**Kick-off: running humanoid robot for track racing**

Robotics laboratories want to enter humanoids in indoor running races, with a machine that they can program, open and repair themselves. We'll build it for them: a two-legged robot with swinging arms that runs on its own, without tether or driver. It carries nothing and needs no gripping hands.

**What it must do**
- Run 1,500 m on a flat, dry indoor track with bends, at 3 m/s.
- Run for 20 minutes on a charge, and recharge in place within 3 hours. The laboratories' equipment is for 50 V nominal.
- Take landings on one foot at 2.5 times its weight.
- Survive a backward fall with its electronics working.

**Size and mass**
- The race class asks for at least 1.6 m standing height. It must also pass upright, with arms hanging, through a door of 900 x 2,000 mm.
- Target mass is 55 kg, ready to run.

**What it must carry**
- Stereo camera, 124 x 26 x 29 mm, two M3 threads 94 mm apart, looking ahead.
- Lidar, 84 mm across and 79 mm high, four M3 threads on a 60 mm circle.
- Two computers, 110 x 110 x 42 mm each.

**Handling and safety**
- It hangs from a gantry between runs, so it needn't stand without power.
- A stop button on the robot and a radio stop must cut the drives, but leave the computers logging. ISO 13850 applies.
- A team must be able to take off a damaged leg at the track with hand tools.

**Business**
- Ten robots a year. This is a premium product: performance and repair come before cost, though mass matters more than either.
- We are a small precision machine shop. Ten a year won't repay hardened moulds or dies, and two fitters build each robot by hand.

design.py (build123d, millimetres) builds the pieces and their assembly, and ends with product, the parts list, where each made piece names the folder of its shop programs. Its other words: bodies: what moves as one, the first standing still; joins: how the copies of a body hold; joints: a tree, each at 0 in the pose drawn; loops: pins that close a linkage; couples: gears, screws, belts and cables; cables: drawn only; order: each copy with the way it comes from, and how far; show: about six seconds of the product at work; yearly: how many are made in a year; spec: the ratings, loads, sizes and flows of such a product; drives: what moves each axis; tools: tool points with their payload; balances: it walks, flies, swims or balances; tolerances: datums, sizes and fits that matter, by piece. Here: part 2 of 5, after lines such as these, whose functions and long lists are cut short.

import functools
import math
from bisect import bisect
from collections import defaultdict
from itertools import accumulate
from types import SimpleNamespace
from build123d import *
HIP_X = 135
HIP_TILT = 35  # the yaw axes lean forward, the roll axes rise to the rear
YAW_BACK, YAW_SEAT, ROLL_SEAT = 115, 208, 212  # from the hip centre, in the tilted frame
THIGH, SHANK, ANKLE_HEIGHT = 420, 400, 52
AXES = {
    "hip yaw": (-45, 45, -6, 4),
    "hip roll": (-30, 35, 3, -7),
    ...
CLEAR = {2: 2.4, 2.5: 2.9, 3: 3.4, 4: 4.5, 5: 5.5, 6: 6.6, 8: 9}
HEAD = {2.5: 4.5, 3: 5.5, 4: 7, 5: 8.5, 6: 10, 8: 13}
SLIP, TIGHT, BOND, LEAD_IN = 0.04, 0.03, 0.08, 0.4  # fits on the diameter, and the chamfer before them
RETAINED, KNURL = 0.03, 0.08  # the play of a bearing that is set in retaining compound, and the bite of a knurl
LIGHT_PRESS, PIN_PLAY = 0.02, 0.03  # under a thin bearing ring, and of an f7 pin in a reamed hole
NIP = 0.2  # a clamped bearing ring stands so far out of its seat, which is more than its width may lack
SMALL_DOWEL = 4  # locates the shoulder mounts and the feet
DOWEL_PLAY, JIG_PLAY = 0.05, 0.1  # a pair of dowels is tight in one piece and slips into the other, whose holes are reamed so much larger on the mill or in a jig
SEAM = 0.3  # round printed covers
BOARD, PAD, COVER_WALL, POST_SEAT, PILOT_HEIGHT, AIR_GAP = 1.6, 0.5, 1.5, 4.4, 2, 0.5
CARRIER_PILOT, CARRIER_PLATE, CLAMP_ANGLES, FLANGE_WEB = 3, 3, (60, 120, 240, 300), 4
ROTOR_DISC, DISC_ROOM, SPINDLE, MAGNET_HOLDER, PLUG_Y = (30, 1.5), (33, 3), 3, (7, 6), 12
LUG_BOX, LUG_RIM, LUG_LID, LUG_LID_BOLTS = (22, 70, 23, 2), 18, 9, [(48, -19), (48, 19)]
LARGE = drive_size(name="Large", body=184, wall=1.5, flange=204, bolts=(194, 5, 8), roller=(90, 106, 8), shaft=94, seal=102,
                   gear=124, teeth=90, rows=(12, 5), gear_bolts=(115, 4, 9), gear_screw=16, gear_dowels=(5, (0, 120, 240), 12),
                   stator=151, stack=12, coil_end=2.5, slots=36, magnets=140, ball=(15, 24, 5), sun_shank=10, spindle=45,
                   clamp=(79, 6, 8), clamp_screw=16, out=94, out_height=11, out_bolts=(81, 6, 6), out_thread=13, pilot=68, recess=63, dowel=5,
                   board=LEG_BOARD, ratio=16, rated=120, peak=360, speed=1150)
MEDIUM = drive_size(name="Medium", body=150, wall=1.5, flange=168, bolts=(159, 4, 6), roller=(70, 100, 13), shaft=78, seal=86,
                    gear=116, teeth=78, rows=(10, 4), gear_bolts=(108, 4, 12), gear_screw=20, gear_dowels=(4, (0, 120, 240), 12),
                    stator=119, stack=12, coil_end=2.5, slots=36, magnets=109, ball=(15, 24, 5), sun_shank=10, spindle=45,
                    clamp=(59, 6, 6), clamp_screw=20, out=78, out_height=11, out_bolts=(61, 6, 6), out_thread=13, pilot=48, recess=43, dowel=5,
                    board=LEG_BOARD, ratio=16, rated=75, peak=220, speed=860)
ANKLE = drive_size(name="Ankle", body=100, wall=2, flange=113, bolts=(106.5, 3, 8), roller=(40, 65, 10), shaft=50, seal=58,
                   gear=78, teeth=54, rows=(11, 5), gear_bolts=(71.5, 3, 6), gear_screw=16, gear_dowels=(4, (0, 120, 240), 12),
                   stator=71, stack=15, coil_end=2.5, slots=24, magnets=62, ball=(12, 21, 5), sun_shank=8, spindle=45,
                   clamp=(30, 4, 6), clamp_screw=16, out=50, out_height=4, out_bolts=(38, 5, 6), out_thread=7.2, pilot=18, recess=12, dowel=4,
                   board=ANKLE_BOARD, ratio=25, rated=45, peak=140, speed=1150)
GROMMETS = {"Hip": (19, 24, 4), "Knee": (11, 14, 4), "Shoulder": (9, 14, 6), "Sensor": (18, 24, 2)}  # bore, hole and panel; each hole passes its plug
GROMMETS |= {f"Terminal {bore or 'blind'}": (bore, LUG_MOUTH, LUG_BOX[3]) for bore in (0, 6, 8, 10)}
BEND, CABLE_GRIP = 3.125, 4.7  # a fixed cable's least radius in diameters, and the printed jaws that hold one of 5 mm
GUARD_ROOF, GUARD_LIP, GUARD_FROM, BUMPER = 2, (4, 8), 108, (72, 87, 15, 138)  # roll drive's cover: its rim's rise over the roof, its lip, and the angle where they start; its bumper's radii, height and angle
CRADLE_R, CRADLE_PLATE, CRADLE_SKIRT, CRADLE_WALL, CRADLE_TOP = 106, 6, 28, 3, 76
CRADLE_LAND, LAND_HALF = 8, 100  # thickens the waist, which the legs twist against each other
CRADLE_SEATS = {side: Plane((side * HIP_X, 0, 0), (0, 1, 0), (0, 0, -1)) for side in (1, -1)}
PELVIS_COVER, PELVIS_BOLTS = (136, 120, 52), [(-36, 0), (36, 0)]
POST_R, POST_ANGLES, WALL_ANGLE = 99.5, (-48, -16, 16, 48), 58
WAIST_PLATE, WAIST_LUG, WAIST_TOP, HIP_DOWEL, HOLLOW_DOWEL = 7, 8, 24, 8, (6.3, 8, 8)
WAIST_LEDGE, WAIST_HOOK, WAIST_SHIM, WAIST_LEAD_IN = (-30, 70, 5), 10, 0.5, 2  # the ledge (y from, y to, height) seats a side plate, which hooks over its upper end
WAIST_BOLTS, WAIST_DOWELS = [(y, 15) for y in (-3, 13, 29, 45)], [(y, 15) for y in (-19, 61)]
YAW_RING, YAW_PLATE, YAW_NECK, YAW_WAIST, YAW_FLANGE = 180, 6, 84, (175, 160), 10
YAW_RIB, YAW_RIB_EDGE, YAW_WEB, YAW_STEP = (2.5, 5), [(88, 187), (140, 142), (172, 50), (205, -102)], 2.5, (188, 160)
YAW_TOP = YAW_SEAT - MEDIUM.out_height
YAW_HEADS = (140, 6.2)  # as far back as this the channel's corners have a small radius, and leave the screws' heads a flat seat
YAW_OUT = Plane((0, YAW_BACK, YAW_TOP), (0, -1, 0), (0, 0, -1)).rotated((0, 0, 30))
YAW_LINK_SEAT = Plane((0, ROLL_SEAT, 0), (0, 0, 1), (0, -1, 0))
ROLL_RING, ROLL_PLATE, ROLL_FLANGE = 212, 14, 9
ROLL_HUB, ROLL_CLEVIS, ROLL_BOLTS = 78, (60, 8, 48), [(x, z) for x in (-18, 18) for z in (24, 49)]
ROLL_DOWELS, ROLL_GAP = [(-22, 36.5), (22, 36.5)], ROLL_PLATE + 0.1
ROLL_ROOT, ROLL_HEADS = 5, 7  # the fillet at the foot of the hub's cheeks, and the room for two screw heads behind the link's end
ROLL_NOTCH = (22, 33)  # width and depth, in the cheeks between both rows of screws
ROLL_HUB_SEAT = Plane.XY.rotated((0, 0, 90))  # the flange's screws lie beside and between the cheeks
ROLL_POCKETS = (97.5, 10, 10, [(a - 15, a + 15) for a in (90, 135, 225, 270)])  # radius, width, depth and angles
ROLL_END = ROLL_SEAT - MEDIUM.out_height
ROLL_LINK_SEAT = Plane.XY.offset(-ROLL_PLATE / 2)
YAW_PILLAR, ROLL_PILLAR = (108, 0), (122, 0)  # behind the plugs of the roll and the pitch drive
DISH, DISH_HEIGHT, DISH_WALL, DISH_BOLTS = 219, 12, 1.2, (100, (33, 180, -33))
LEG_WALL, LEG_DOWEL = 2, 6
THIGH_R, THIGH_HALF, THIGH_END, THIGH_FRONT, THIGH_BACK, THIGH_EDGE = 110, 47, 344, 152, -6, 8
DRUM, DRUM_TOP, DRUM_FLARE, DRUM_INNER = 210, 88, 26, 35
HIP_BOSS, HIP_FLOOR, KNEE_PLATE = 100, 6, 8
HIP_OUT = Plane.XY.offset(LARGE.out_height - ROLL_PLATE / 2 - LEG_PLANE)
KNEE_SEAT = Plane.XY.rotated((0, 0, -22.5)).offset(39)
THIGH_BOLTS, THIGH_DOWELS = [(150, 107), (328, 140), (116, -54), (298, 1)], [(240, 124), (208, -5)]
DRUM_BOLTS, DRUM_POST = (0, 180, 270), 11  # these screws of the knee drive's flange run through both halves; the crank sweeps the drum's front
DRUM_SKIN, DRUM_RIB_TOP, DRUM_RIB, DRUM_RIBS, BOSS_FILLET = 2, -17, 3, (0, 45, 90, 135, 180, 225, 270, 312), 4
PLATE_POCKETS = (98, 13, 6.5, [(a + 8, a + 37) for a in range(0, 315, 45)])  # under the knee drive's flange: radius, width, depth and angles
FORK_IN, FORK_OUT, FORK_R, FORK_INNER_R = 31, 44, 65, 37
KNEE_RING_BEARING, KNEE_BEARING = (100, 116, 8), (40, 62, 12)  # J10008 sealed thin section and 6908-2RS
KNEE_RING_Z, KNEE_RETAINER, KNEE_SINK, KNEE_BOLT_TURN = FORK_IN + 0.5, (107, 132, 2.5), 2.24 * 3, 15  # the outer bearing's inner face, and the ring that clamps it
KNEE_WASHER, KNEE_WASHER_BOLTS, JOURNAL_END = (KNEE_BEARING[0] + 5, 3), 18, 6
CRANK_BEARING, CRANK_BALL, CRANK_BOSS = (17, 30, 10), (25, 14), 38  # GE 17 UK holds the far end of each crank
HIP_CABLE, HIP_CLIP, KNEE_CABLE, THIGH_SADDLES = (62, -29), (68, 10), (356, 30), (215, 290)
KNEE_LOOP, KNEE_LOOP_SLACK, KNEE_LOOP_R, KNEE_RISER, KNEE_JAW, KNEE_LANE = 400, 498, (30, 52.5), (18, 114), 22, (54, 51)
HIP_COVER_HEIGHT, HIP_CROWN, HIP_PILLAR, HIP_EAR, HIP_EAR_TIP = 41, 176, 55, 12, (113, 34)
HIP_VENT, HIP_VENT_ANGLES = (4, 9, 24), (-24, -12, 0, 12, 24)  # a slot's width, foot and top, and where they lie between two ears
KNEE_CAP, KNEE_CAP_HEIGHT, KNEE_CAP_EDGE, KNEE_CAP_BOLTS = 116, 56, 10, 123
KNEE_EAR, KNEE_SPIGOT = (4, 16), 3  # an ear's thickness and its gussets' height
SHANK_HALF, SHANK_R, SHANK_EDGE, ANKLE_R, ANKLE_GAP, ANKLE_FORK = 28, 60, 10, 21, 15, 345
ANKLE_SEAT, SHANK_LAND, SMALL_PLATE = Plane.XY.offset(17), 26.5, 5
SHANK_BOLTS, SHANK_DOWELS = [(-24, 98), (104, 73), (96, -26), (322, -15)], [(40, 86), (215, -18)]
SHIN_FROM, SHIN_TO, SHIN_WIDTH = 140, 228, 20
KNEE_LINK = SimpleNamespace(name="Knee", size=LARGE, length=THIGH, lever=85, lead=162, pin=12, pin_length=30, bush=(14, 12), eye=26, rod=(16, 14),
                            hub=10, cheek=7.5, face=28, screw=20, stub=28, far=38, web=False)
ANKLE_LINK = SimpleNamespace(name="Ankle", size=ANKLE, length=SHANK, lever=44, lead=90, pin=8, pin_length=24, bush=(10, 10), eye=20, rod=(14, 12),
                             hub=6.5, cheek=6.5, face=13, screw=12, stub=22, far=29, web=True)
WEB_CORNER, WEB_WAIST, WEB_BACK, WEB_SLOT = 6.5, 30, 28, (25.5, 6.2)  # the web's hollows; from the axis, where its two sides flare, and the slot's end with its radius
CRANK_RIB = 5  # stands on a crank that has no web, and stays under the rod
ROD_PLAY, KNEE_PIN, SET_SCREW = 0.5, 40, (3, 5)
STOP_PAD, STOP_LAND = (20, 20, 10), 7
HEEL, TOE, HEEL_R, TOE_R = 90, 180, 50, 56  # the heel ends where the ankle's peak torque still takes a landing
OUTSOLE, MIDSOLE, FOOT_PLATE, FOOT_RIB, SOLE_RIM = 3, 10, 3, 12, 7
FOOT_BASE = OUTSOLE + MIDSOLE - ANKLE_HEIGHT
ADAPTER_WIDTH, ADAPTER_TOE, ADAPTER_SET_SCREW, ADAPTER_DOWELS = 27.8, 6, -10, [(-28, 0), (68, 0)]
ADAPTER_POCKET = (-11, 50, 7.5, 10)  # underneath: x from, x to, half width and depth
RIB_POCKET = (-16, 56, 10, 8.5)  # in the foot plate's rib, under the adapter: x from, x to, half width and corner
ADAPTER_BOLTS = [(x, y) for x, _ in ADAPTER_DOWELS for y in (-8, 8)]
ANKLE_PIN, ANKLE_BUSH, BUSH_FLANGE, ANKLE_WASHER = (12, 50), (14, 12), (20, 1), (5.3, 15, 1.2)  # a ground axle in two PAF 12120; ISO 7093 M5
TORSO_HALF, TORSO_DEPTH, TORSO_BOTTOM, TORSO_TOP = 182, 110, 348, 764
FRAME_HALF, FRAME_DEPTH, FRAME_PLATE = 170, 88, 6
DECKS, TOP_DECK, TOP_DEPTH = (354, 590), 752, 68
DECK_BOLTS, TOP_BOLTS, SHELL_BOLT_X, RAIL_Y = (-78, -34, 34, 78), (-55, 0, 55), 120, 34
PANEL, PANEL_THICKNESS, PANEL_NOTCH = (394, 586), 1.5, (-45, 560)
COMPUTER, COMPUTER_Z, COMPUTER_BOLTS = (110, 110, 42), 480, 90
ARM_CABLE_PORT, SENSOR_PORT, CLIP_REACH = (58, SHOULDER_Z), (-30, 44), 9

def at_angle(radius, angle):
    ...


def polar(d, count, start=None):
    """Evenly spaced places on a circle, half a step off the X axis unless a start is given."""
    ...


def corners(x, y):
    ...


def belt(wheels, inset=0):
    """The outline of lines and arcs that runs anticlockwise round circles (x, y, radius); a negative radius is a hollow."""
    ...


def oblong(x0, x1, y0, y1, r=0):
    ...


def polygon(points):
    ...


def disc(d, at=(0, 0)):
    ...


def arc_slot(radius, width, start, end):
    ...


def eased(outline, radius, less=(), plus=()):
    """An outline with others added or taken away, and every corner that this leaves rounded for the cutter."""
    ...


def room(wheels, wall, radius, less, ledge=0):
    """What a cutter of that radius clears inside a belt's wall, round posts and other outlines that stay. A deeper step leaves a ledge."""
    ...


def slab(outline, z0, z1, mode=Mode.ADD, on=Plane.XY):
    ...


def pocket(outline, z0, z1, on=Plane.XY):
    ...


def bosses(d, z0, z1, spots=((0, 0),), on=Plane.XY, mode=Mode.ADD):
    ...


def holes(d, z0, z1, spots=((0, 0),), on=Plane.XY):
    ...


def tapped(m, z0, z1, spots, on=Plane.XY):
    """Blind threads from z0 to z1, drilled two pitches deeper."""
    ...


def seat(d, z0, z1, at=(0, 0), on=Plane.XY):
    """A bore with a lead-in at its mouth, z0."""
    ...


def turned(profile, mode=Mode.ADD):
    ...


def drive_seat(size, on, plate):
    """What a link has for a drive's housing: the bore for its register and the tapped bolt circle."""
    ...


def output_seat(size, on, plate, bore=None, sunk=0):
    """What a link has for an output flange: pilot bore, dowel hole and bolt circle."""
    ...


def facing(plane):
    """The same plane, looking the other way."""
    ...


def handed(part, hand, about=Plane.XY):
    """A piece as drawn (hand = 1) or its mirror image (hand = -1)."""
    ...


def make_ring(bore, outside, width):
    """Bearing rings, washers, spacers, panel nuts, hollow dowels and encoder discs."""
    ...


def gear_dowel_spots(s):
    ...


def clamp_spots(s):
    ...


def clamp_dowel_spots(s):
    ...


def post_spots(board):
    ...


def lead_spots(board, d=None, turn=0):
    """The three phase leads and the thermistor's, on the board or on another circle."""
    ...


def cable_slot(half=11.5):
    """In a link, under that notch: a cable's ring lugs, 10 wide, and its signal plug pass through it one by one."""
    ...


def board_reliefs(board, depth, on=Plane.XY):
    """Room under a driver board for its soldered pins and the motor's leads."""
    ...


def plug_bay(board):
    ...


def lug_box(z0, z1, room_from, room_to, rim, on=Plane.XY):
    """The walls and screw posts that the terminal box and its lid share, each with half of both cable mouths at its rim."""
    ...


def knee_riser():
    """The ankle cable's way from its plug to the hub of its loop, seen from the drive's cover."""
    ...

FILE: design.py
def make_drive_cover(s, skirt=0):
    """Its posts press the board on the thermal pad. The arm yaw drive's has a skirt that hides the cable's loop.
    Those of hip and knee have a box round the terminals, and the ankle drive's the hub and jaw of its cable's loop."""
    d, spots, on, height = s.body - 1, post_spots(s.board), facing(Plane.XY.offset(s.z_board - BOARD)), s.board.room + COVER_WALL
    inside, roof = d - 2 * COVER_WALL, s.z_cover + COVER_WALL
    with BuildPart() as cover:
        turned([(d, s.z_back), (d, s.z_cover, 1), (0, s.z_cover), (0, roof), (inside, roof, 1), (inside, s.z_back)] if not skirt else
               [(d, s.z_back), (d, s.z_cover - skirt), (inside, s.z_cover - skirt), (inside, s.z_cover), (0, s.z_cover), (0, roof), (inside, roof), (inside, s.z_back)])
        bosses(7, 0, height, spots, on)
        bosses(9, 3, height, spots, on)
        holes(CLEAR[3], 0, height, spots, on)
        holes(HEAD[3] + 0.7, POST_SEAT, height, spots, on)
        if s.board.bay:
            pocket(plug_bay(s.board), -BOARD - PAD, height, on)
        else:
            pocket(oblong(*s.board.window, 3), 3, height + 4, on)
        holes(5, s.board.room, height, [at_angle((0.23 if s is ANKLE else 0.27) * s.board.d, angle) for angle in range(120, 241, 20)], on)  # vents
        if s.board.lamp:
            holes(6, s.board.room, height, [s.board.lamp], on)
        if s.board.terminals:
            (x0, x1, half, _), edge = LUG_BOX, s.board.bay[0]
            lug_box(SEAM, LUG_RIM, SEAM, LUG_RIM, LUG_RIM, on)
            slab(oblong(edge + 0.5, x1, -half, half, 2.5), SEAM - COVER_WALL, SEAM, on=on)
            slab(oblong(x0, edge - 9, -COVER_WALL / 2, COVER_WALL / 2), SEAM, LUG_RIM, on=on)  # parts plus from minus
            holes(4, LUG_RIM - 7, LUG_RIM, LUG_LID_BOLTS, on)
        if s is LARGE:
            pocket(oblong(edge + 3, edge + 5.5, -half, COVER_WALL - half), LUG_RIM - 2.5, LUG_RIM, on)  # for the signal lead to the ankle
        if s is ANKLE:
            hub, angle = KNEE_LOOP_R[0] - CABLE_GRIP / 2, KNEE_RISER[1] - 90
            pocket(Face(knee_riser().offset_2d(3)), s.board.room, height, on)
            slab(arc_slot(hub - 1, 2, angle + 8, angle + 270), height - COVER_WALL, height + 5.5, on=on)
            slab(arc_slot(hub + CABLE_GRIP + 1, 2, angle + 8, angle + KNEE_JAW), height, height + 5.5, on=on)
    return cover.part


def make_roll_drive_cover():
    """A backward fall lands on this cover's rim. There its wall is thick and leans on the housing's edge in line with the blow, so that roof, posts and board take none of it."""
    s, plain, (lip, lap) = MEDIUM, make_drive_cover(MEDIUM), GUARD_LIP
    inside, around, roof, top = s.board.d + 1, s.body + 0.4, s.z_cover + COVER_WALL, s.z_cover - GUARD_ROOF
    ramp = [at_angle(around / 2 + COVER_WALL, GUARD_FROM), at_angle(BUMPER[1] + 2, BUMPER[3] - 2)]
    with BuildPart() as guard:
        turned([(inside, s.z_back), (around, s.z_back), (around, s.z_back + lap, LEAD_IN), (around + 2 * lip, s.z_back + lap), (around + 2 * lip, s.z_back + 2),
                (2 * BUMPER[1], roof), (2 * BUMPER[1], top), (inside, top)])
        slab(polygon([(0, 0), *ramp, (-2 * s.body, 0), *((x, -y) for x, y in ramp[::-1])]), top, 0, Mode.INTERSECT)
        holes(HEAD[s.bolts[1]] + 2, top, 0, polar(s.bolts[0], s.bolts[2]))  # the way of the flange's screws
    with BuildPart() as cover:
        add(plain)
        add(guard.part)
    return cover.part


def make_roll_drive_bumper():
    """The robot's rearmost point"""
    inner, outer, height, start = BUMPER
    with BuildPart() as bumper:
        slab(arc_slot((inner + outer) / 2, outer - inner, start, 360 - start), 0, height)
        holes(HEAD[MEDIUM.bolts[1]], 0, height, polar(MEDIUM.bolts[0], MEDIUM.bolts[2]))
    return bumper.part


def board_blank(board, thickness):
    bosses(board.d, 0, thickness)
    if board.bay:
        pocket(plug_bay(board), 0, thickness)


def make_driver_board(board):
    with BuildPart() as pcb:
        board_blank(board, BOARD)
        holes(3.2, 0, BOARD, post_spots(board))
        holes(board.leads[1], 0, BOARD, lead_spots(board)[:-1])
    return pcb.part


def make_thermal_pad(board):
    """Lies under the whole driver board, insulates it and leads its heat into the housing."""
    with BuildPart() as pad:
        board_blank(board, PAD)
        holes(DISC_ROOM[0], 0, PAD)
        holes(CLEAR[3], 0, PAD, post_spots(board))
        board_reliefs(board, PAD)
    return pad.part


def make_rotor_disc(s):
    """Magnetic nonius disc on the rotor hub's tail."""
    return make_ring(s.sun_shank + 2, *ROTOR_DISC)


def make_stator(s):
    """Laminated yoke."""
    depth, width = (s.yoke - s.stator) / 2 + 0.5, round(0.65 * math.pi * s.coils / s.slots, 1)
    with BuildPart() as stator:
        bosses(s.cavity - BOND, s.z_stack, s.z_stack + s.stack)
        holes(s.yoke, s.z_stack, s.z_stack + s.stack)
        with Locations((0, 0, s.z_stack + s.stack / 2)), PolarLocations((s.stator + depth) / 2, s.slots):
            Box(depth, width, s.stack + 2 * s.coil_end)
    return stator.part


def make_magnet_ring(s):
    with BuildPart() as ring:
        bosses(s.rotor, s.z_stack, s.z_stack + s.stack)
        holes(s.magnets, s.z_stack, s.z_stack + s.stack)
    return ring.part


def make_ring_gear(s):
    """Its face presses the output bearing's outer ring."""
    (circle, m, count), (bore, outside, _) = s.gear_bolts, s.roller
    with BuildPart() as ring:
        bosses(s.gear - circle + 2, s.z_ears, s.z_gear, polar(circle, count) + gear_dowel_spots(s))
        bosses(outside + 4, s.z_ears, s.z_gear)
        bosses(s.gear - SLIP, s.z_ears, s.z_gear, mode=Mode.INTERSECT)
        bosses(round(1.04 * s.teeth + 2.4), s.z_end + 6, s.z_gear)
        holes(s.teeth, s.z_end, s.z_gear)
        holes((bore + outside) / 2 + 2.5, s.z_gear - 2, s.z_gear)
        holes(m, s.z_ears, s.z_gear, polar(circle, count))
        holes(s.gear_dowels[0], s.z_ears, s.z_gear, gear_dowel_spots(s))
    return ring.part


def gear_rows(s):
    """Front and back of the output stage and of the input stage."""
    front, back = s.z_gear - CARRIER_PLATE, s.z_end + 6
    return (front - 0.3, front - s.rows[0]), (back + s.rows[1], back + 0.3)


def make_carrier(s):
    """Output carrier with both rows of planets on hollow pins and the second sun in one body"""
    (a, b), (c, d) = gear_rows(s)
    planet, spots, (circle, m, dowel) = (s.teeth - s.sun) / 2 - 0.4, polar((s.teeth + s.sun) / 2, 3, 30), s.clamp
    spider, back, face, pilot = belt([(x, y, planet / 3) for x, y in spots]), s.z_gear - CARRIER_PLATE, s.z_gear + CARRIER_PILOT, s.roller[0] - RETAINED
    with BuildPart() as carrier:
        turned([(0, s.z_gear - 1.5), (s.shoulder, s.z_gear - 1.5), (s.shoulder, s.z_gear), (pilot, s.z_gear), (pilot, face, LEAD_IN), (0, face)])
        bosses(s.teeth - 1, back, s.z_gear - 1.5)
        slab(spider, b - 0.3, c + 0.3)
        slab(spider, s.z_end + 4, s.z_end + 6)
        bosses(s.ball[1] + 3, s.z_end, s.z_end + 6)
        bosses(planet / 2, s.z_end + 6, back, spots)
        bosses(planet, a, b, spots)
        bosses(planet, c, d, spots)
        bosses(s.sun, a, b - 0.3)
        holes(round(0.4 * planet), s.z_end, back, spots)
        holes(s.sun - 6, c, face)
        holes(circle - 2 * m - 2, s.z_gear - 1, face)
        holes(s.ball[1] + RETAINED, s.z_end, s.z_end + s.ball[2])
        holes(s.ball[1] - 3, s.z_end, s.z_end + 6)
        holes(m, back, face, clamp_spots(s))
        holes(dowel, back, face, clamp_dowel_spots(s))
    return carrier.part


def make_sun(s):
    """Hollow for the encoder's spindle. Its shank has a straight knurl where it sits in the rotor hub."""
    (front, back), hub, end, points = gear_rows(s)[1], s.z_end + s.ball[2], s.z_magnet + MAGNET_HOLDER[1] + 0.5, 4 * s.sun_shank
    knurl = [at_angle((s.sun_shank + (0.5 if k % 2 else -0.4)) / 2, 360 * k / points) for k in range(points)]
    with BuildPart() as sun:
        slab(polygon(knurl), end, hub)
        bosses(s.sun_shank + KNURL, end, hub, mode=Mode.INTERSECT)
        bosses(s.sun_shank, hub, back)
        bosses(s.sun, back, front)
        holes(SPINDLE + 0.8, end, front)
    return sun.part


def make_seal(s):
    """Radial lip seal, as it is before it is fitted."""
    outside, lip, z = s.seal + 0.2, s.shaft - 0.3, s.z_nose
    with BuildPart() as seal:
        turned([(outside, z), (outside, s.z_roller), (s.seal - 2, s.z_roller), (s.seal - 2, z - 1.2), (s.shaft + 3, z - 1.2),
                (s.shaft + 2, z - 3), (lip, z - 3), (lip, z - 2), (s.shaft + 1, z - 0.3), (s.seal - 2, z - 0.3), (s.seal - 2, z)])
    return seal.part


# ---- Pelvis and hips
def yaw_drive_rooms(wider=0):
    return [disc(MEDIUM.flange + 2 + 2 * wider, (HIP_X, 0)).rotate(Axis.Z, angle) for angle in (0, 180)]


def make_cradle():
    """The tilted pelvis: two seats for the yaw drives, a skirt in front, and a crescent wall outside each drive."""
    wheels = [(HIP_X, 0, CRADLE_R), (0, 165, -100), (-HIP_X, 0, CRADLE_R), (0, -165, -100)]
    reach = HIP_X + CRADLE_R
    with BuildPart() as cradle:
        slab(belt(wheels), -CRADLE_SKIRT, 0)
        pocket(belt(wheels, CRADLE_WALL), -CRADLE_SKIRT, -CRADLE_PLATE)
        pocket(oblong(-reach, reach, 12, CRADLE_R), -CRADLE_SKIRT, -CRADLE_PLATE)  # the yaw links swing here
        slab((belt(wheels) & oblong(-LAND_HALF, LAND_HALF, -reach, reach)).face().cut(*yaw_drive_rooms()).face(), 0, CRADLE_LAND)
        tapped(3, CRADLE_LAND, CRADLE_LAND - 7, PELVIS_BOLTS + [(0, -RAIL_Y), (0, RAIL_Y)])
        posts = [at_angle(POST_R, a) for a in POST_ANGLES]
        inside = eased(disc(2 * (CRADLE_R - CRADLE_WALL)).rotate(Axis.Z, 180), 8.5, less=[disc(12, p) for p in posts])
        sector = polygon([(0, 0), at_angle(3 * CRADLE_R, -WALL_ANGLE), at_angle(3 * CRADLE_R, WALL_ANGLE)])
        crescent = (disc(2 * CRADLE_R).cut(inside) & sector).face()
        for side, plane in CRADLE_SEATS.items():
            on = Plane(plane.origin, (side, 0, 0), (0, 0, 1))
            slab(crescent, 0, CRADLE_TOP, on=on)
            tapped(5, CRADLE_TOP, CRADLE_TOP - 15, posts, on)
            holes(HOLLOW_DOWEL[1], CRADLE_TOP - HOLLOW_DOWEL[2] / 2 - 0.5, CRADLE_TOP, posts[::3], on)
            drive_seat(MEDIUM, plane, CRADLE_PLATE)
    return cradle.part


def pelvis_cover_outline(inset=0):
    x, y, _ = PELVIS_COVER
    return eased(oblong(inset - x / 2, x / 2 - inset, inset - y / 2, y / 2 - inset), 4 - inset, less=yaw_drive_rooms(inset))


def make_pelvis_cover():
    """Closes the gap between the yaw drives, over the inertial unit."""
    h = PELVIS_COVER[2]
    with BuildPart() as cover:
        slab(pelvis_cover_outline(), 0, h)
        pocket(pelvis_cover_outline(COVER_WALL), 0, h - COVER_WALL)
        bosses(9, 0, h, PELVIS_BOLTS)
        holes(CLEAR[3], 0, h, PELVIS_BOLTS)
        holes(HEAD[3] + 0.7, 4, h, PELVIS_BOLTS)
        holes(10, 0, h)  # cable
    return cover.part


def make_waist_bracket(hand):
    """Caps the crescent wall and carries the torso's side plate, which comes down past the lug's lead-in on to a ledge."""
    inner, posts, (low, high, ledge) = FRAME_HALF + FRAME_PLATE + WAIST_SHIM - HIP_X, [at_angle(POST_R, a) for a in POST_ANGLES], WAIST_LEDGE
    lug = [(inner, WAIST_PLATE), (inner + WAIST_LUG, WAIST_PLATE), (inner + WAIST_LUG, WAIST_TOP), (inner + WAIST_LEAD_IN, WAIST_TOP), (inner, WAIST_TOP - WAIST_LEAD_IN)]
    edge, relief = FRAME_HALF - HIP_X, 4.5
    with BuildPart() as bracket:
        slab(eased(disc(2 * CRADLE_R).rotate(Axis.Z, 180), 5, less=[oblong(-2 * CRADLE_R, edge, -2 * CRADLE_R, 2 * CRADLE_R)]), 0, WAIST_PLATE)
        pocket(oblong(0, inner, -CRADLE_R, CRADLE_R), ledge, WAIST_PLATE)
        pocket(oblong(0, inner + relief, high, 2 * CRADLE_R, relief), 0, WAIST_PLATE)  # for the side plate's hook
        slab(polygon(lug), -high, -low, on=Plane.XZ)
        holes(CLEAR[5], 0, WAIST_PLATE, posts)
        holes(HOLLOW_DOWEL[1] + DOWEL_PLAY, 0, HOLLOW_DOWEL[2] / 2 + 0.5, posts[::3])
        holes(CLEAR[5], inner, inner + WAIST_LUG, WAIST_BOLTS, Plane.YZ)
        holes(HIP_DOWEL, inner, inner + WAIST_LUG, WAIST_DOWELS, Plane.YZ)
    return handed(bracket.part, hand, Plane.YZ)


def make_waist_shim():
    """Fills the play between side plate and lug. It is picked from a set of 0.2 to 0.8 once the torso sits"""
    low, high, ledge = WAIST_LEDGE
    with BuildPart() as shim:
        slab(oblong(low, high, ledge + 1, WAIST_TOP, 2), 0, WAIST_SHIM)
        holes(CLEAR[5], 0, WAIST_SHIM, WAIST_BOLTS)
        holes(HIP_DOWEL + 0.4, 0, WAIST_SHIM, WAIST_DOWELS)
    return shim.part


def make_hip_yaw_link():
    """Hangs from the yaw drive and holds the roll drive in its ring. A web closes the channel from ring to flange, and both ribs run on beside the flange's screws."""
    front, under, half, corner, (shelf, step_z), (waist, sweep_r) = ROLL_SEAT - YAW_PLATE, YAW_TOP - YAW_FLANGE, YAW_NECK / 2, 10.5, YAW_STEP, YAW_WAIST
    outline = lambda ring=0, neck=0: belt([(0, 0, YAW_RING / 2 - ring), (half + sweep_r, waist, -sweep_r - neck), (0, YAW_TOP + 10, half - neck), (-half - sweep_r, waist, -sweep_r - neck)])
    channel = lambda top, *less: eased(outline(*YAW_RIB), corner, less=[oblong(-YAW_RING, YAW_RING, top, 2 * YAW_TOP), *less])
    with BuildPart() as link:
        slab(outline(), -ROLL_SEAT, half - YAW_BACK, on=Plane.XZ)
        pocket(eased(polygon([(0, under), *YAW_RIB_EDGE, (0, YAW_RIB_EDGE[-1][1])]), 2 * corner), -YAW_RING, YAW_RING, Plane.YZ)
        pocket(channel(under), -shelf, 0, Plane.XZ)
        pocket(oblong(YAW_RIB[1] - half, half - YAW_RIB[1], step_z, under, YAW_HEADS[1]), -YAW_HEADS[0], 0, Plane.XZ)
        pocket(channel(step_z), -front, 0, Plane.XZ)
        pocket(channel(step_z, oblong(-YAW_RING, YAW_RING, -YAW_RING, YAW_PILLAR[0] + 6)), YAW_WEB - ROLL_SEAT, 0, Plane.XZ)
        pocket(oblong(YAW_WEB - half, half - YAW_WEB, step_z + YAW_WEB, YAW_TOP - YAW_WEB, corner), -ROLL_SEAT, -shelf - YAW_WEB, Plane.XZ)
        pocket(oblong(0, ROLL_SEAT, YAW_TOP, 2 * YAW_TOP), -YAW_RING, YAW_RING, Plane.YZ)
        pocket(oblong(YAW_RIB[1] - half, half - YAW_RIB[1], YAW_BACK + half + 2, shelf - 1, corner), under + 3, YAW_TOP)
        pocket(oblong(-YAW_NECK, YAW_NECK, 0, YAW_BACK).cut(disc(YAW_NECK, (0, YAW_BACK))).face(), YAW_PILLAR[0], YAW_TOP)
        drive_seat(MEDIUM, YAW_LINK_SEAT, YAW_PLATE)
        holes(5, 0, YAW_PLATE, [YAW_PILLAR], YAW_LINK_SEAT)
        output_seat(MEDIUM, YAW_OUT, YAW_FLANGE, bore=4)
    return link.part


def make_hip_roll_hub():
    """The flange on the roll drive, with a clevis for the roll link"""
    (width, cheek, length), (notch, depth), gap = ROLL_CLEVIS, ROLL_NOTCH, ROLL_GAP / 2
    with BuildPart() as hub:
        bosses(ROLL_HUB, 0, ROLL_FLANGE)
        slab(oblong(-width / 2, width / 2, -gap - cheek, gap + cheek, 3), ROLL_FLANGE, ROLL_FLANGE + length)
        fillet(hub.faces().filter_by(Plane.XY).sort_by(Axis.Z)[1].inner_wires()[0].edges(), ROLL_ROOT)
        pocket(oblong(-width, width, -gap, gap), ROLL_FLANGE, ROLL_FLANGE + length)
        pocket(oblong(-notch / 2, notch / 2, ROLL_FLANGE + length - depth, 2 * length, ROLL_ROOT), -width, width, Plane.XZ)
        holes(CLEAR[6], 0, gap + cheek, ROLL_BOLTS, Plane.XZ)
        holes(6, -gap - cheek, 0, ROLL_BOLTS, Plane.XZ)
        holes(HIP_DOWEL, -gap - cheek, gap + cheek, ROLL_DOWELS, Plane.XZ)
        output_seat(MEDIUM, ROLL_HUB_SEAT, ROLL_FLANGE, bore=3)
    return hub.part


def make_hip_roll_link():
    """Reaches forward from the roll hub; its ring holds the hip pitch drive. The leg twists the neck and bends it the thin way, so it is solid."""
    neck, half = ROLL_END - ROLL_FLANGE, ROLL_HUB / 2
    with BuildPart() as link:
        slab(belt([(0, 0, ROLL_RING / 2), (neck, -half - 20, -20), (ROLL_END + 40, 0, half), (neck, half + 20, -20)]), -ROLL_PLATE / 2, ROLL_PLATE / 2)
        pocket(oblong(neck - ROLL_HEADS, 2 * ROLL_END, -ROLL_RING, ROLL_RING), -ROLL_PLATE, ROLL_PLATE)
        holes(CLEAR[6], -ROLL_PLATE, ROLL_PLATE, [(ROLL_END - z, y) for y, z in ROLL_BOLTS])
        holes(HIP_DOWEL, -ROLL_PLATE, ROLL_PLATE, [(ROLL_END - z, y) for y, z in ROLL_DOWELS])
        drive_seat(LARGE, ROLL_LINK_SEAT, ROLL_PLATE)
        pocket(cable_slot(17), 0, ROLL_PLATE, ROLL_LINK_SEAT)
        radius, width, depth, spans = ROLL_POCKETS
        for span in spans:
            pocket(arc_slot(radius, width, *span), ROLL_PLATE / 2 - depth, ROLL_PLATE / 2)
        tapped(5, 0, 8, [ROLL_PILLAR], ROLL_LINK_SEAT)
        tapped(3, ROLL_PLATE / 2, -1, dish_spots())
    return link.part


def dish_spots():
    return [at_angle(DISH_BOLTS[0], angle) for angle in DISH_BOLTS[1]]


def make_hip_cable_dish():
    """The black band between roll link and thigh. It keeps the cable's loop in, and off the milled edges."""
    bore, inside = HIP_BOSS + 3, DISH - 2 * COVER_WALL
    with BuildPart() as dish:
        turned([(bore, 0), (DISH, 0), (DISH, DISH_HEIGHT), (inside, DISH_HEIGHT), (inside, DISH_WALL, 1), (bore, DISH_WALL)])
        pocket(cable_slot(24), 0, DISH_WALL)
        holes(CLEAR[3], 0, DISH_WALL, dish_spots())
    return dish.part


# ---- Legs
THIGH_WHEELS = [(0, 0, THIGH_R), (250, THIGH_BACK - 155, -155), (THIGH_END + 40, THIGH_BACK + 20, 20), (THIGH_END + 40, THIGH_FRONT - 15, 20), (80, 182, -80)]
KNEE_HOLLOW = (THIGH_END + 1, -14, -11)
FORK_POCKET = [(THIGH_END + 8, 12, 7), (THIGH - 20, -14, 7), (THIGH + 5, 25, 7), (THIGH_END + 8, 62, 7)]
KNEE_LEVER = at_angle(KNEE_LINK.lever, KNEE_LINK.lead)
CHEEK_POCKET = [(ANKLE_FORK + 9, -8, 5), (SHANK - 21, -8, 5), (SHANK - 21, 11, 5), (ANKLE_FORK + 9, 16, 5)]
SHANK_WHEELS = [(0, 0, SHANK_R), (150, -226, -200), (SHANK, 0, ANKLE_R), (-25, 80, 25)]


def fork_plate(radius):
    """From inside the thigh's end back to the knee's hub."""
    return belt([(THIGH_END - 4, 1, 4), KNEE_HOLLOW, (THIGH, 0, radius), (THIGH_END + 20, 92, -20), (THIGH_END - 4, 100, 4)])


def knee_spots(hand=1):
    """Threads through the outer fork: the bearing's retainer is screwed on from inside, the knee cap from outside."""
    return polar(KNEE_CAP_BOLTS, 6, hand * KNEE_BOLT_TURN)


def drum_spots():
    return [at_angle(LARGE.bolts[0] / 2, angle) for angle in DRUM_BOLTS]


def drum_bays(*islands):
    """The pockets between the spokes of the inner half's floor, round islands (diameter, place) that stay."""
    r = 6.5
    spokes = [oblong(0, 2 * THIGH_R, -DRUM_RIB / 2 - r, DRUM_RIB / 2 + r).rotate(Axis.Z, angle) for angle in DRUM_RIBS]
    stay = [disc(d + 2 * r, at) for d, at in [(HIP_BOSS + 2, (0, 0)), *islands, *((DRUM_POST + 0.6, at) for at in drum_spots())]]
    return [Face(face.outer_wire().offset_2d(r)) for face in disc(2 * (THIGH_R - LEG_WALL - 0.6 - r)).cut(*spokes, *stay).faces() if face.area > 20]

def hollow_thigh(way):
    """The room in a thigh half, on the +z or -z side, and the open end that the shank's lever enters."""
    land = oblong(THIGH_BOLTS[-1][0], 2 * THIGH, -THIGH, THIGH_BACK + STOP_LAND)  # under the knee's stop pad
    posts, floor = [disc(13, p) for p in THIGH_BOLTS + THIGH_DOWELS] + [land], THIGH_HALF - LEG_WALL
    ends = [disc(DRUM + 1 if way > 0 else 2 * THIGH_R + 7), oblong(THIGH_END - 8, 2 * THIGH, -THIGH, THIGH)]
    level = FORK_IN if way > 0 else DRUM_RIB_TOP
    pocket(room(THIGH_WHEELS, LEG_WALL, 6.5, posts + [disc(DRUM_POST, p) for p in drum_spots()]), 0, level)
    bosses(DRUM_POST, 0, level, drum_spots()[:1])
    if way < 0:
        pocket(room(THIGH_WHEELS, LEG_WALL, 6.5, posts + [oblong(-THIGH, THIGH_BOLTS[-1][0], -THIGH, THIGH)]), level, -FORK_IN)
    pocket(room(THIGH_WHEELS, LEG_WALL, 6.5, posts + ends, 0.6), 0, way * (floor - 4))
    pocket(room(THIGH_WHEELS, LEG_WALL, 6.5, posts + ends, 4), 0, way * floor)
    holes(LEG_DOWEL + DOWEL_PLAY * (way < 0), 0, way * 8, THIGH_DOWELS)


def crank_bearing_seat(link, floor):
    """In an inner half, on the drive's axis."""
    _, outside, width = CRANK_BEARING
    seat(outside + RETAINED, width / 2 - link.far, -width / 2 - link.far)
    holes(outside - 4, floor, -link.far)


@functools.cache
def thigh_outer():
    r, flare, floor = DRUM / 2, DRUM_FLARE, KNEE_SEAT.origin.Z
    with BuildPart() as half:
        with BuildSketch(Plane.XZ):
            with BuildLine():
                Polyline((r + flare, THIGH_HALF), (2 * THIGH, THIGH_HALF), (2 * THIGH, 0), (0, 0), (0, DRUM_TOP), (r, DRUM_TOP), (r, THIGH_HALF + flare))
                RadiusArc((r, THIGH_HALF + flare), (r + flare, THIGH_HALF), -flare)
            make_face()
        revolve(axis=Axis.Z)
        slab(belt(THIGH_WHEELS), 0, DRUM_TOP, Mode.INTERSECT)
        rim = belt(THIGH_WHEELS).outer_wire()
        fillet([e for e in half.edges() if e.bounding_box().min.Z > 1 and rim.distance_to(((e @ 0.5).X, (e @ 0.5).Y, 0)) < 0.01], THIGH_EDGE)
        pocket(oblong(THIGH_END, 2 * THIGH, -THIGH, THIGH), 0, DRUM_TOP)
        holes(-2 * KNEE_HOLLOW[2], 0, DRUM_TOP, [KNEE_HOLLOW[:2]])
        slab(fork_plate(FORK_R), FORK_IN, FORK_OUT)
        hollow_thigh(1)
        holes(LARGE.flange + 1.5, floor, DRUM_TOP)
        drive_seat(LARGE, facing(KNEE_SEAT), KNEE_PLATE)
        pocket(cable_slot(), 0, KNEE_PLATE, facing(KNEE_SEAT))
        _, outside, width = KNEE_RING_BEARING
        holes(KNEE_RETAINER[1] + 1, FORK_IN, KNEE_RING_Z + NIP, [(THIGH, 0)])
        seat(outside + RETAINED, KNEE_RING_Z + NIP, KNEE_RING_Z + width, (THIGH, 0))
        holes(outside - 5, FORK_IN, FORK_OUT, [(THIGH, 0)])
        holes(3, FORK_IN, FORK_OUT, knee_spots(), Plane((THIGH, 0, 0)))
        radius, wide, depth, spans = PLATE_POCKETS
        for span in spans:
            pocket(arc_slot(radius, wide, *span), FORK_IN, FORK_IN + depth)
        (x, y), (_, hole, panel) = KNEE_CABLE, GROMMETS["Knee"]
        pocket(belt([(THIGH_END - 20, y, hole / 2 + 2), (x, y, hole / 2 + 2)]), FORK_IN, FORK_OUT - panel)
        holes(hole, FORK_IN, FORK_OUT, [KNEE_CABLE])
        tapped(4, 0, 10, THIGH_BOLTS)
        holes(CLEAR[5], 0, floor, drum_spots())
    return half.part


def make_thigh_outer(hand):
    """The outer half flares into the drum of the knee drive."""
    return handed(thigh_outer(), hand)


@functools.cache
def thigh_inner():
    face, (_, hole, panel), clip_boss = HIP_OUT.origin.Z, GROMMETS["Hip"], (10, at_angle(HIP_CLIP[0] - CLIP_REACH, HIP_CLIP[1]))
    with BuildPart() as half:
        slab(belt(THIGH_WHEELS), -THIGH_HALF, 0)
        fillet(half.edges().group_by(Axis.Z)[0], THIGH_EDGE)
        pocket(oblong(THIGH_END, 2 * THIGH, -THIGH, THIGH), -THIGH_HALF, 0)
        holes(-2 * KNEE_HOLLOW[2], -THIGH_HALF, 0, [KNEE_HOLLOW[:2]])
        holes(2 * THIGH_R + 3, -THIGH_HALF, -DRUM_INNER)
        bosses(HIP_BOSS, face, -DRUM_INNER)
        fillet([e for e in half.edges().filter_by(GeomType.CIRCLE) if abs(e.radius - HIP_BOSS / 2) < 0.01 and e.center().Z > face + 1], BOSS_FILLET)
        slab(fork_plate(FORK_INNER_R), -FORK_OUT - 1, -FORK_IN)
        hollow_thigh(-1)
        for bay in drum_bays(clip_boss):
            pocket(bay, (panel if bay.is_inside((*HIP_CABLE, 0)) else DRUM_SKIN) - DRUM_INNER, 0)
        tapped(5, 0, -12, drum_spots())
        pocket(room(FORK_POCKET, 0, 6.5, [disc(2 * FORK_INNER_R, (THIGH, 0))]), -FORK_IN, 3 - FORK_OUT)
        holes(HIP_BOSS - 7, face + HIP_FLOOR, 0)
        bosses(CRANK_BOSS, face + HIP_FLOOR, CRANK_BEARING[2] / 2 - KNEE_LINK.far)
        crank_bearing_seat(KNEE_LINK, face)
        output_seat(LARGE, HIP_OUT, HIP_FLOOR, bore=PILOT_HEIGHT + 0.5)
        tapped(3, -DRUM_INNER, 7 - DRUM_INNER, clip_boss[1:])
        holes(hole, -THIGH_HALF, 0, [HIP_CABLE])
        _, outside, width = KNEE_BEARING
        seat(outside + RETAINED, -FORK_IN, -FORK_IN - width, (THIGH, 0))
        holes(outside - 6, -THIGH_HALF, -FORK_IN, [(THIGH, 0)])
        holes(CLEAR[4], -THIGH_HALF, 0, THIGH_BOLTS)
        holes(HEAD[4] + 1, -THIGH_HALF, -12, THIGH_BOLTS)
    return half.part


def make_thigh_inner(hand):
    """The inner half hangs on the hip pitch drive. Spokes lead the leg's moment from its boss to the rim and the drum's screws."""
    return handed(thigh_inner(), hand)


def make_hip_cover():
    """Black cover over the knee drive: a flat crown, a ring of vents, and four screw ears that grow from its rim to a point."""
    h, ears, foot = HIP_COVER_HEIGHT, polar(LARGE.bolts[0], 4), KNEE_SEAT.origin.Z - LARGE.z_flange + HIP_PILLAR - DRUM_TOP
    (tip, top), r = HIP_EAR_TIP, LARGE.bolts[0] / 2
    with BuildPart() as ear:
        slab(belt([(r - 16, 0, 25), (tip, 0, 2.5)]), SEAM, top)
        turned([(0, 0), (DRUM - 2, 0), (DRUM - 10, h - 13), (HIP_CROWN - 1, h - 1), (0, h - 1)], Mode.SUBTRACT)
        bosses(15, SEAM, top, [(r, 0)])
        turned([(LARGE.body + 1, 0), (DRUM - 1, 0), (2 * tip + 4, top), (LARGE.body + 1, top)], Mode.INTERSECT)
    with BuildPart() as cover:
        turned([(0, SEAM), (DRUM, SEAM), (DRUM - 8, h - 12), (HIP_CROWN, h), (0, h)])
        fillet([e for e in cover.edges().filter_by(GeomType.CIRCLE) if e.center().Z > 1], 8)
        turned([(0, 0), (DRUM - 4, 0), (DRUM - 12, h - 14), (HIP_CROWN - 3, h - COVER_WALL), (0, h - COVER_WALL)], Mode.SUBTRACT)
        for angle in range(45, 360, 90):
            add(ear.part.rotate(Axis.Z, angle))
            pocket(oblong(0, r + 5.2, -5.2, 5.2, 5).rotate(Axis.Z, angle), 0, foot)  # the pillar stands clear of the drum, for a spanner
        width, low, high = HIP_VENT
        for angle in (quarter + turn for quarter in (0, 90) for turn in HIP_VENT_ANGLES):
            pocket(belt([(0, low, width / 2), (0, high, width / 2)]), -DRUM, DRUM, Plane.YZ.rotated((0, 0, angle)))
        holes(CLEAR[5], 0, h, ears)
        holes(HEAD[5] + 0.7, foot + HIP_EAR, h, ears)
    return cover.part


def knee_ears(hand):
    """The angles of the knee cap's screws. Its nose lies over the sixth thread."""
    return [hand * (KNEE_BOLT_TURN + 60 * k) for k in range(-3, 2)]


def knee_loop_end(hand):
    """The angle at which the cap holds the loop's outer end. Bending the knee winds the right loop up and the left one off."""
    return KNEE_RISER[1] - 90 + KNEE_JAW + KNEE_LOOP_SLACK + AXES["knee"][1] * (hand < 0)


def make_knee_cap(hand):
    """Black cap over the ankle drive; Z is outward. A spigot in the fork takes knocks off its gusseted ears, and its nose covers the cable's way out of the thigh.
    Inside, a shelf level with the drive's cover carries the cable's loop, and jaws hold the cable on both sides of its way down"""
    h, r, (x, y), (ear, gusset), (lane, low), end = KNEE_CAP_HEIGHT, KNEE_CAP_BOLTS / 2, (KNEE_CABLE[0] - THIGH, KNEE_CABLE[1]), KNEE_EAR, KNEE_LANE, knee_loop_end(hand)
    nose = lambda inset: belt([(u, hand * v, radius) for u, v, radius in ((x, y, 11.5), (x / 2, y / 2, 24), (*at_angle(33.9, 114), 24))][::hand], inset)
    shelf, bore, spigot = ANKLE_SEAT.origin.Z - ANKLE.z_cover - FORK_OUT, ANKLE.body + 1.2, KNEE_RING_BEARING[1] - 5 - SEAM
    with BuildPart() as hollow:
        bosses(KNEE_CAP - 2 * COVER_WALL, 2, h - COVER_WALL)
        fillet(hollow.edges().sort_by(Axis.Z)[-1], KNEE_CAP_EDGE - COVER_WALL)
        pocket(arc_slot(bore / 2 + 5, 10, end + 58, end + 362), shelf - COVER_WALL, shelf)
        pocket(arc_slot(bore / 2 + 5, 10, end - 4, end + 2), shelf + CABLE_GRIP, h)
        for way in (-1, 1):
            pocket(arc_slot(bore / 2 + 5, 10, hand * 90 - 3, hand * 90 + 3), low - FORK_OUT + way * CABLE_GRIP / 2, low - FORK_OUT + way * 5)
    with BuildPart() as lug:
        slab(belt([(r, 0, 3.5), (KNEE_CAP / 2 - 30.5, 0, 30)]), 0, gusset)
        turned([(0, 0), (2 * FORK_R + 1, 0), (2 * FORK_R + 1, ear + 3), (KNEE_CAP - 1, gusset), (0, gusset)], Mode.INTERSECT)
        pocket(oblong(r - 3.1, 2 * r, -3.1, 3.1, 3), ear, gusset)
    with BuildPart() as cap:
        bosses(KNEE_CAP, 0, h)
        fillet(cap.edges().sort_by(Axis.Z)[-1], KNEE_CAP_EDGE)
        bosses(spigot, -KNEE_SPIGOT, 0)
        chamfer(cap.edges().sort_by(Axis.Z)[0], 0.8)
        slab(nose(0), 0, 13)
        for angle in knee_ears(hand):
            add(lug.part.rotate(Axis.Z, angle))
        add(hollow.part, mode=Mode.SUBTRACT)
        holes(spigot - 5, -KNEE_SPIGOT, 2)
        pocket(nose(COVER_WALL + 0.2), 2, 11)
        holes(GROMMETS["Knee"][1] + 5, 0, 2, [(x, hand * y)])
        holes(CLEAR[3], 0, ear, [at_angle(r, angle) for angle in knee_ears(hand)])
    return cap.part


def make_knee_retainer():
    """Clamps the outer ring of the outer knee bearing, and shields its seal from grit"""
    (bore, outside, thickness), sink = KNEE_RETAINER, KNEE_SINK / 2
    with BuildPart() as ring:
        bosses(outside, 0, thickness)
        holes(bore, 0, thickness)
        holes(CLEAR[3], 0, thickness, knee_spots())
        with Locations(*[(x, y, thickness) for x, y in knee_spots()]):
            Cone(0, sink, sink, align=(Align.CENTER, Align.CENTER, Align.MAX), mode=Mode.SUBTRACT)
    return ring.part


def shank_half(way):
    """A shank half's skin and room, on the +z or -z side, with the ways of both rods."""
    wheels, floor = SHANK_WHEELS + [(*KNEE_LEVER, 14), (-72, 0, -11)], SHANK_HALF - LEG_WALL
    posts = [disc(13, p) for p in SHANK_BOLTS + SHANK_DOWELS] + [disc(KNEE_LINK.eye, KNEE_LEVER)]
    fork, hub, gap = oblong(ANKLE_FORK, 2 * SHANK, -SHANK, SHANK), disc(2 * SHANK_R + 2), KNEE_LINK.rod[1] / 2 + ROD_PLAY
    with BuildPart() as half:
        slab(belt(wheels), 0, way * SHANK_HALF)
        fillet(half.edges().group_by(Axis.Z)[-(way > 0)], SHANK_EDGE)
        pocket(room(wheels, LEG_WALL, 4.5, posts), 0, way * ANKLE_GAP)
        pocket(room(wheels, LEG_WALL, 4.5, posts + [fork, hub], 0.6), 0, way * (floor - 6))
        pocket(room(wheels, LEG_WALL, 4.5, posts + [fork, hub], 2.4), 0, way * (floor - 2.4))
        pocket(room(wheels, LEG_WALL, 4.5, posts + [fork, hub], 6), 0, way * floor)
        pocket(belt(CHEEK_POCKET), 0, way * (floor - 2.4))
        pocket(fork, 0, way * ANKLE_GAP)
        pocket(oblong(-2 * SHANK_R, 24, -2 * SHANK_R, 67), 0, way * gap)
        pocket(oblong(SHIN_FROM, SHANK, 20, 2 * SHANK_R), 0, way * SHIN_WIDTH / 2)
        seat(KNEE_LINK.pin, way * gap, way * (KNEE_PIN / 2 + 1), KNEE_LEVER)
        holes(LEG_DOWEL + DOWEL_PLAY * (way < 0), 0, way * 8, SHANK_DOWELS)
        seat(ANKLE_PIN[0], way * ANKLE_GAP, way * SHANK_HALF, (SHANK, 0))
        holes(ANKLE_WASHER[1] + 2, way * ANKLE_PIN[1] / 2, way * SHANK_HALF, [(SHANK, 0)])
    return half.part


@functools.cache
def shank_outer():
    (circle, m, count), floor, blank = ANKLE.bolts, ANKLE_SEAT.origin.Z - ANKLE.z_flange, shank_half(1)
    with BuildPart() as half:
        add(blank)
        holes(2 * SHANK_R + 1, SHANK_LAND, SHANK_HALF)
        bosses(ANKLE.body + 3, SHANK_LAND, KNEE_RING_Z)  # the shoulder of the outer knee bearing
        holes(ANKLE.flange + 1, 0, floor)
        seat(ANKLE.body + LIGHT_PRESS + ANKLE.play, floor, KNEE_RING_Z)
        holes(m, floor, SHANK_HALF, polar(circle, count))
        tapped(4, 0, 10, SHANK_BOLTS)
    return half.part


def make_shank_outer(hand):
    """The outer half centres the ankle drive by the very diameter that carries the outer knee bearing. The drive's screws are inside."""
    return handed(shank_outer(), hand)


@functools.cache
def shank_inner():
    bore, end, blank = KNEE_BEARING[0], NIP - FORK_IN - KNEE_BEARING[2], shank_half(-1)
    journal = bore - 0.01  # h6
    with BuildPart() as half:
        add(blank)
        turned([(0, -SHANK_HALF), (bore + 5, -SHANK_HALF), (bore + 5, -FORK_IN), (journal, -FORK_IN), (journal, end, LEAD_IN), (0, end)])
        holes(2 * SHANK_R - 14, 4 - SHANK_HALF, 0)
        crank_bearing_seat(ANKLE_LINK, end + JOURNAL_END)
        holes(4, end, end + JOURNAL_END, polar(KNEE_WASHER_BOLTS, 3))
        holes(CLEAR[4], -SHANK_HALF, 0, SHANK_BOLTS)
        holes(HEAD[4] + 1, -SHANK_HALF, -12, SHANK_BOLTS)
    return half.part


def make_shank_inner(hand):
    """The inner half has the journal of the inner knee bearing."""
    return handed(shank_inner(), hand)


def make_knee_washer():
    """Clamps the inner ring of the inner knee bearing."""
    with BuildPart() as washer:
        bosses(KNEE_WASHER[0], 0, KNEE_WASHER[1])
        holes(CLEAR[4], 0, KNEE_WASHER[1], polar(KNEE_WASHER_BOLTS, 3))
    return washer.part


def make_shin_strip():
    """Closes the slot in front of the ankle rod."""
    with BuildPart() as strip:
        slab(belt(SHANK_WHEELS), SEAM - SHIN_WIDTH / 2, SHIN_WIDTH / 2 - SEAM)
        slab(belt(SHANK_WHEELS, LEG_WALL + 0.1), -SHIN_WIDTH / 2 - 4, SHIN_WIDTH / 2 + 4)
        pocket(belt(SHANK_WHEELS, LEG_WALL + 1.4), -SHIN_WIDTH, SHIN_WIDTH)
        slab(oblong(SHIN_FROM + SEAM, SHIN_TO, 20, 2 * SHANK_R), -SHIN_WIDTH, SHIN_WIDTH, Mode.INTERSECT)
    return strip.part


def pin_seat(link, mouth, on=Plane.XY):
    """A clevis' reamed bore. The pin stops on a shoulder, and is driven out through the hole under it."""
    seat(link.pin, mouth, mouth - link.pin_length - 0.5, (link.lever, 0), on)
    holes(CLEAR[4], -mouth, mouth, [(link.lever, 0)], on)


def clevis_top(link):
    return link.face + link.rod[1] / 2 + ROD_PLAY + link.cheek


def crank_web(link, head):
    """From the stub, between two of the flange's screws, to both cheeks of the clevis. Its waist leaves the rod room to swing."""
    (circle, _, count), (eye, corner, _) = link.size.out_bolts, head
    x, y = polar(circle, count)[0]
    return belt([(0, 0, link.stub / 2), (x, -y, -WEB_CORNER), (WEB_WAIST, -y, -WEB_CORNER), eye, corner, (WEB_BACK, *corner[1:]), (x, y, -WEB_CORNER)])


def crank_rib(link, head):
    """From the stub, between two of the flange's screws, to the foot of the clevis, which the rod's pull would tip over."""
    circle, _, count = link.size.out_bolts
    return belt([(0, 0, link.stub / 2), *head, (*polar(circle, count)[0], -WEB_CORNER)])


def make_crank(link, hand):
    """Sits on an output flange, and its stub runs in a bearing beyond the rod. Its clevis is bridged on the side away from the rod."""
    eye, gap, hub, top = link.eye / 2, link.rod[1] / 2 + ROD_PLAY, link.size.out / 2, clevis_top(link)
    head = [(link.lever, 0, eye), (link.lever + eye - 6, eye + 4, 4), (link.lever - eye + 4, eye + 4, 4)]
    journal, shoulder, end = CRANK_BEARING[0] - 0.02, *(link.face + link.far + way * CRANK_BALL[1] / 2 for way in (-1, 1))
    with BuildPart() as crank:
        slab(belt([(0, 0, hub), *head[:2]]), 0, link.hub)
        slab(crank_web(link, head) if link.web else belt(head), 0, top)
        if not link.web:
            slab(crank_rib(link, head), 0, link.hub + CRANK_RIB)
        turned([(0, link.hub), (link.stub, link.hub), (link.stub, shoulder), (journal, shoulder), (journal, end, 0.8), (0, end)])
        slot_end, slot_radius = WEB_SLOT if link.web else (link.lever - eye - 1, 0)
        pocket(oblong(slot_end, 2 * link.lever, link.face - gap, link.face + gap, slot_radius), -eye - 1.5, hub, Plane.XZ)
        holes(link.stub - 12, 0, shoulder - link.stub / 2)
        pin_seat(link, top)
        holes(SET_SCREW[0], link.lever, 2 * link.lever, [(0, top - link.cheek / 2)], Plane.YZ)
        output_seat(link.size, Plane.XY, link.hub, bore=PILOT_HEIGHT + 0.5)
    return handed(crank.part, hand, Plane.XZ)


def make_rod(link):
    (depth, thickness), ends = link.rod, [(0, 0), (link.length, 0)]
    with BuildPart() as rod:
        slab(eased(oblong(0, link.length, -depth / 2, depth / 2), 20, plus=[disc(link.eye, p).rotate(Axis((*p, 0), (0, 0, 1)), 180 * k) for k, p in enumerate(ends)]), -thickness / 2, thickness / 2)
        for end in ends:
            seat(link.bush[0], thickness / 2, -thickness / 2, end)
    return rod.part


def make_knee_stop_pad():
    with BuildPart() as pad:
        slab(oblong(0, STOP_PAD[0], 0, STOP_PAD[1], 2), 0, STOP_PAD[2])
    return pad.part


# ---- Feet
def make_ankle_adapter():
    """The black block on the instep: ankle bushes behind, the rod's clevis in front."""
    base, lever, gap = FOOT_BASE + FOOT_RIB, ANKLE_LINK.lever, ANKLE_LINK.rod[1] / 2 + ROD_PLAY
    toe, back, front = base + ADAPTER_TOE, ADAPTER_BOLTS[0][0] - 6, ADAPTER_BOLTS[-1][0] + 6
    side = belt([(back, base - 10, 16), (front, base - 10, 16), (lever + 17, toe + 6.5, -6.5), (lever, 0, 10), (0, 0, 15), (-22, toe + 6.5, -6.5)])
    with BuildPart() as adapter:
        slab(side, -ADAPTER_WIDTH / 2, ADAPTER_WIDTH / 2, on=Plane.XZ)
        slab(oblong(back, front, -ADAPTER_WIDTH, ADAPTER_WIDTH), base, -base, Mode.INTERSECT)
        pocket(oblong(17, 2 * lever, -gap, gap, 4.5), -13, -base)
        x0, x1, half, depth = ADAPTER_POCKET
        pocket(oblong(x0, x1, -half, half, 6.5), base, base + depth)
        for way in (1, -1):
            seat(ANKLE_BUSH[0], way * ADAPTER_WIDTH / 2, 0, on=Plane.XZ)
        pin_seat(ANKLE_LINK, ADAPTER_WIDTH / 2, Plane.XZ)
        holes(SET_SCREW[0], 0, -base, [(lever, ADAPTER_SET_SCREW)])
        holes(CLEAR[5], base, toe, ADAPTER_BOLTS)
        holes(SMALL_DOWEL + DOWEL_PLAY, base, toe, ADAPTER_DOWELS)
    return adapter.part


def sole_outline(inset=0):
    return belt([(HEEL_R - HEEL, 0, HEEL_R), (TOE - 38, 38 - TOE_R, 38), (TOE - 38, TOE_R - 38, 38)], inset)


def make_foot_plate():
    """A thin plate with a rib that runs out toward heel and toe."""
    back, front = 18 - HEEL, TOE - 18
    rib = [(back, 0), (front, 0), (front, FOOT_PLATE + 1), (ADAPTER_BOLTS[-1][0] + 12, FOOT_RIB), (ADAPTER_BOLTS[0][0] - 12, FOOT_RIB), (back, FOOT_PLATE + 1)]
    with BuildPart() as plate:
        slab(polygon(rib), -ADAPTER_WIDTH, ADAPTER_WIDTH, on=Plane.XZ)
        slab(belt([(back + 17, 0, 16), (front - 17, 0, 16)]), 0, FOOT_RIB, Mode.INTERSECT)
        slab(sole_outline(SOLE_RIM), 0, FOOT_PLATE)
        x0, x1, half, corner = RIB_POCKET
        pocket(oblong(x0, x1, -half, half, corner), FOOT_PLATE, FOOT_RIB)
        holes(5, 0, FOOT_RIB, ADAPTER_BOLTS)
        holes(SMALL_DOWEL, 0, FOOT_RIB, ADAPTER_DOWELS)
    return plate.part


def make_sole(thickness):
    """Foam midsole and rubber outsole."""
    with BuildPart() as sole:
        slab(sole_outline(), 0, thickness)
    return sole.part


# ---- Torso
def waist_place(side):
    """A waist bracket's place, from the middle between the hips."""
    return Rot(HIP_TILT, 0, 0) * Pos(side * HIP_X, YAW_BACK, YAW_SEAT + CRADLE_TOP)


def waist_spots(on_lug):
    return [(p.Y, p.Z) for p in ((waist_place(1) * Pos(0, y, z)).position for y, z in on_lug)]


def deck_spots():
    return [(y, z + FRAME_PLATE / 2) for z in DECKS for y in DECK_BOLTS] + [(y, TOP_DECK + FRAME_PLATE / 2) for y in TOP_BOLTS]


def computer_spots():
    return [(y, COMPUTER_Z + z) for y, z in corners(COMPUTER_BOLTS / 2, COMPUTER_BOLTS / 2)]


def panel_notch(wider=0):
    """The frame shows at the side panel's upper front corner."""
    return oblong(-TORSO_DEPTH, PANEL_NOTCH[0] + wider, PANEL_NOTCH[1] - wider, TORSO_TOP)
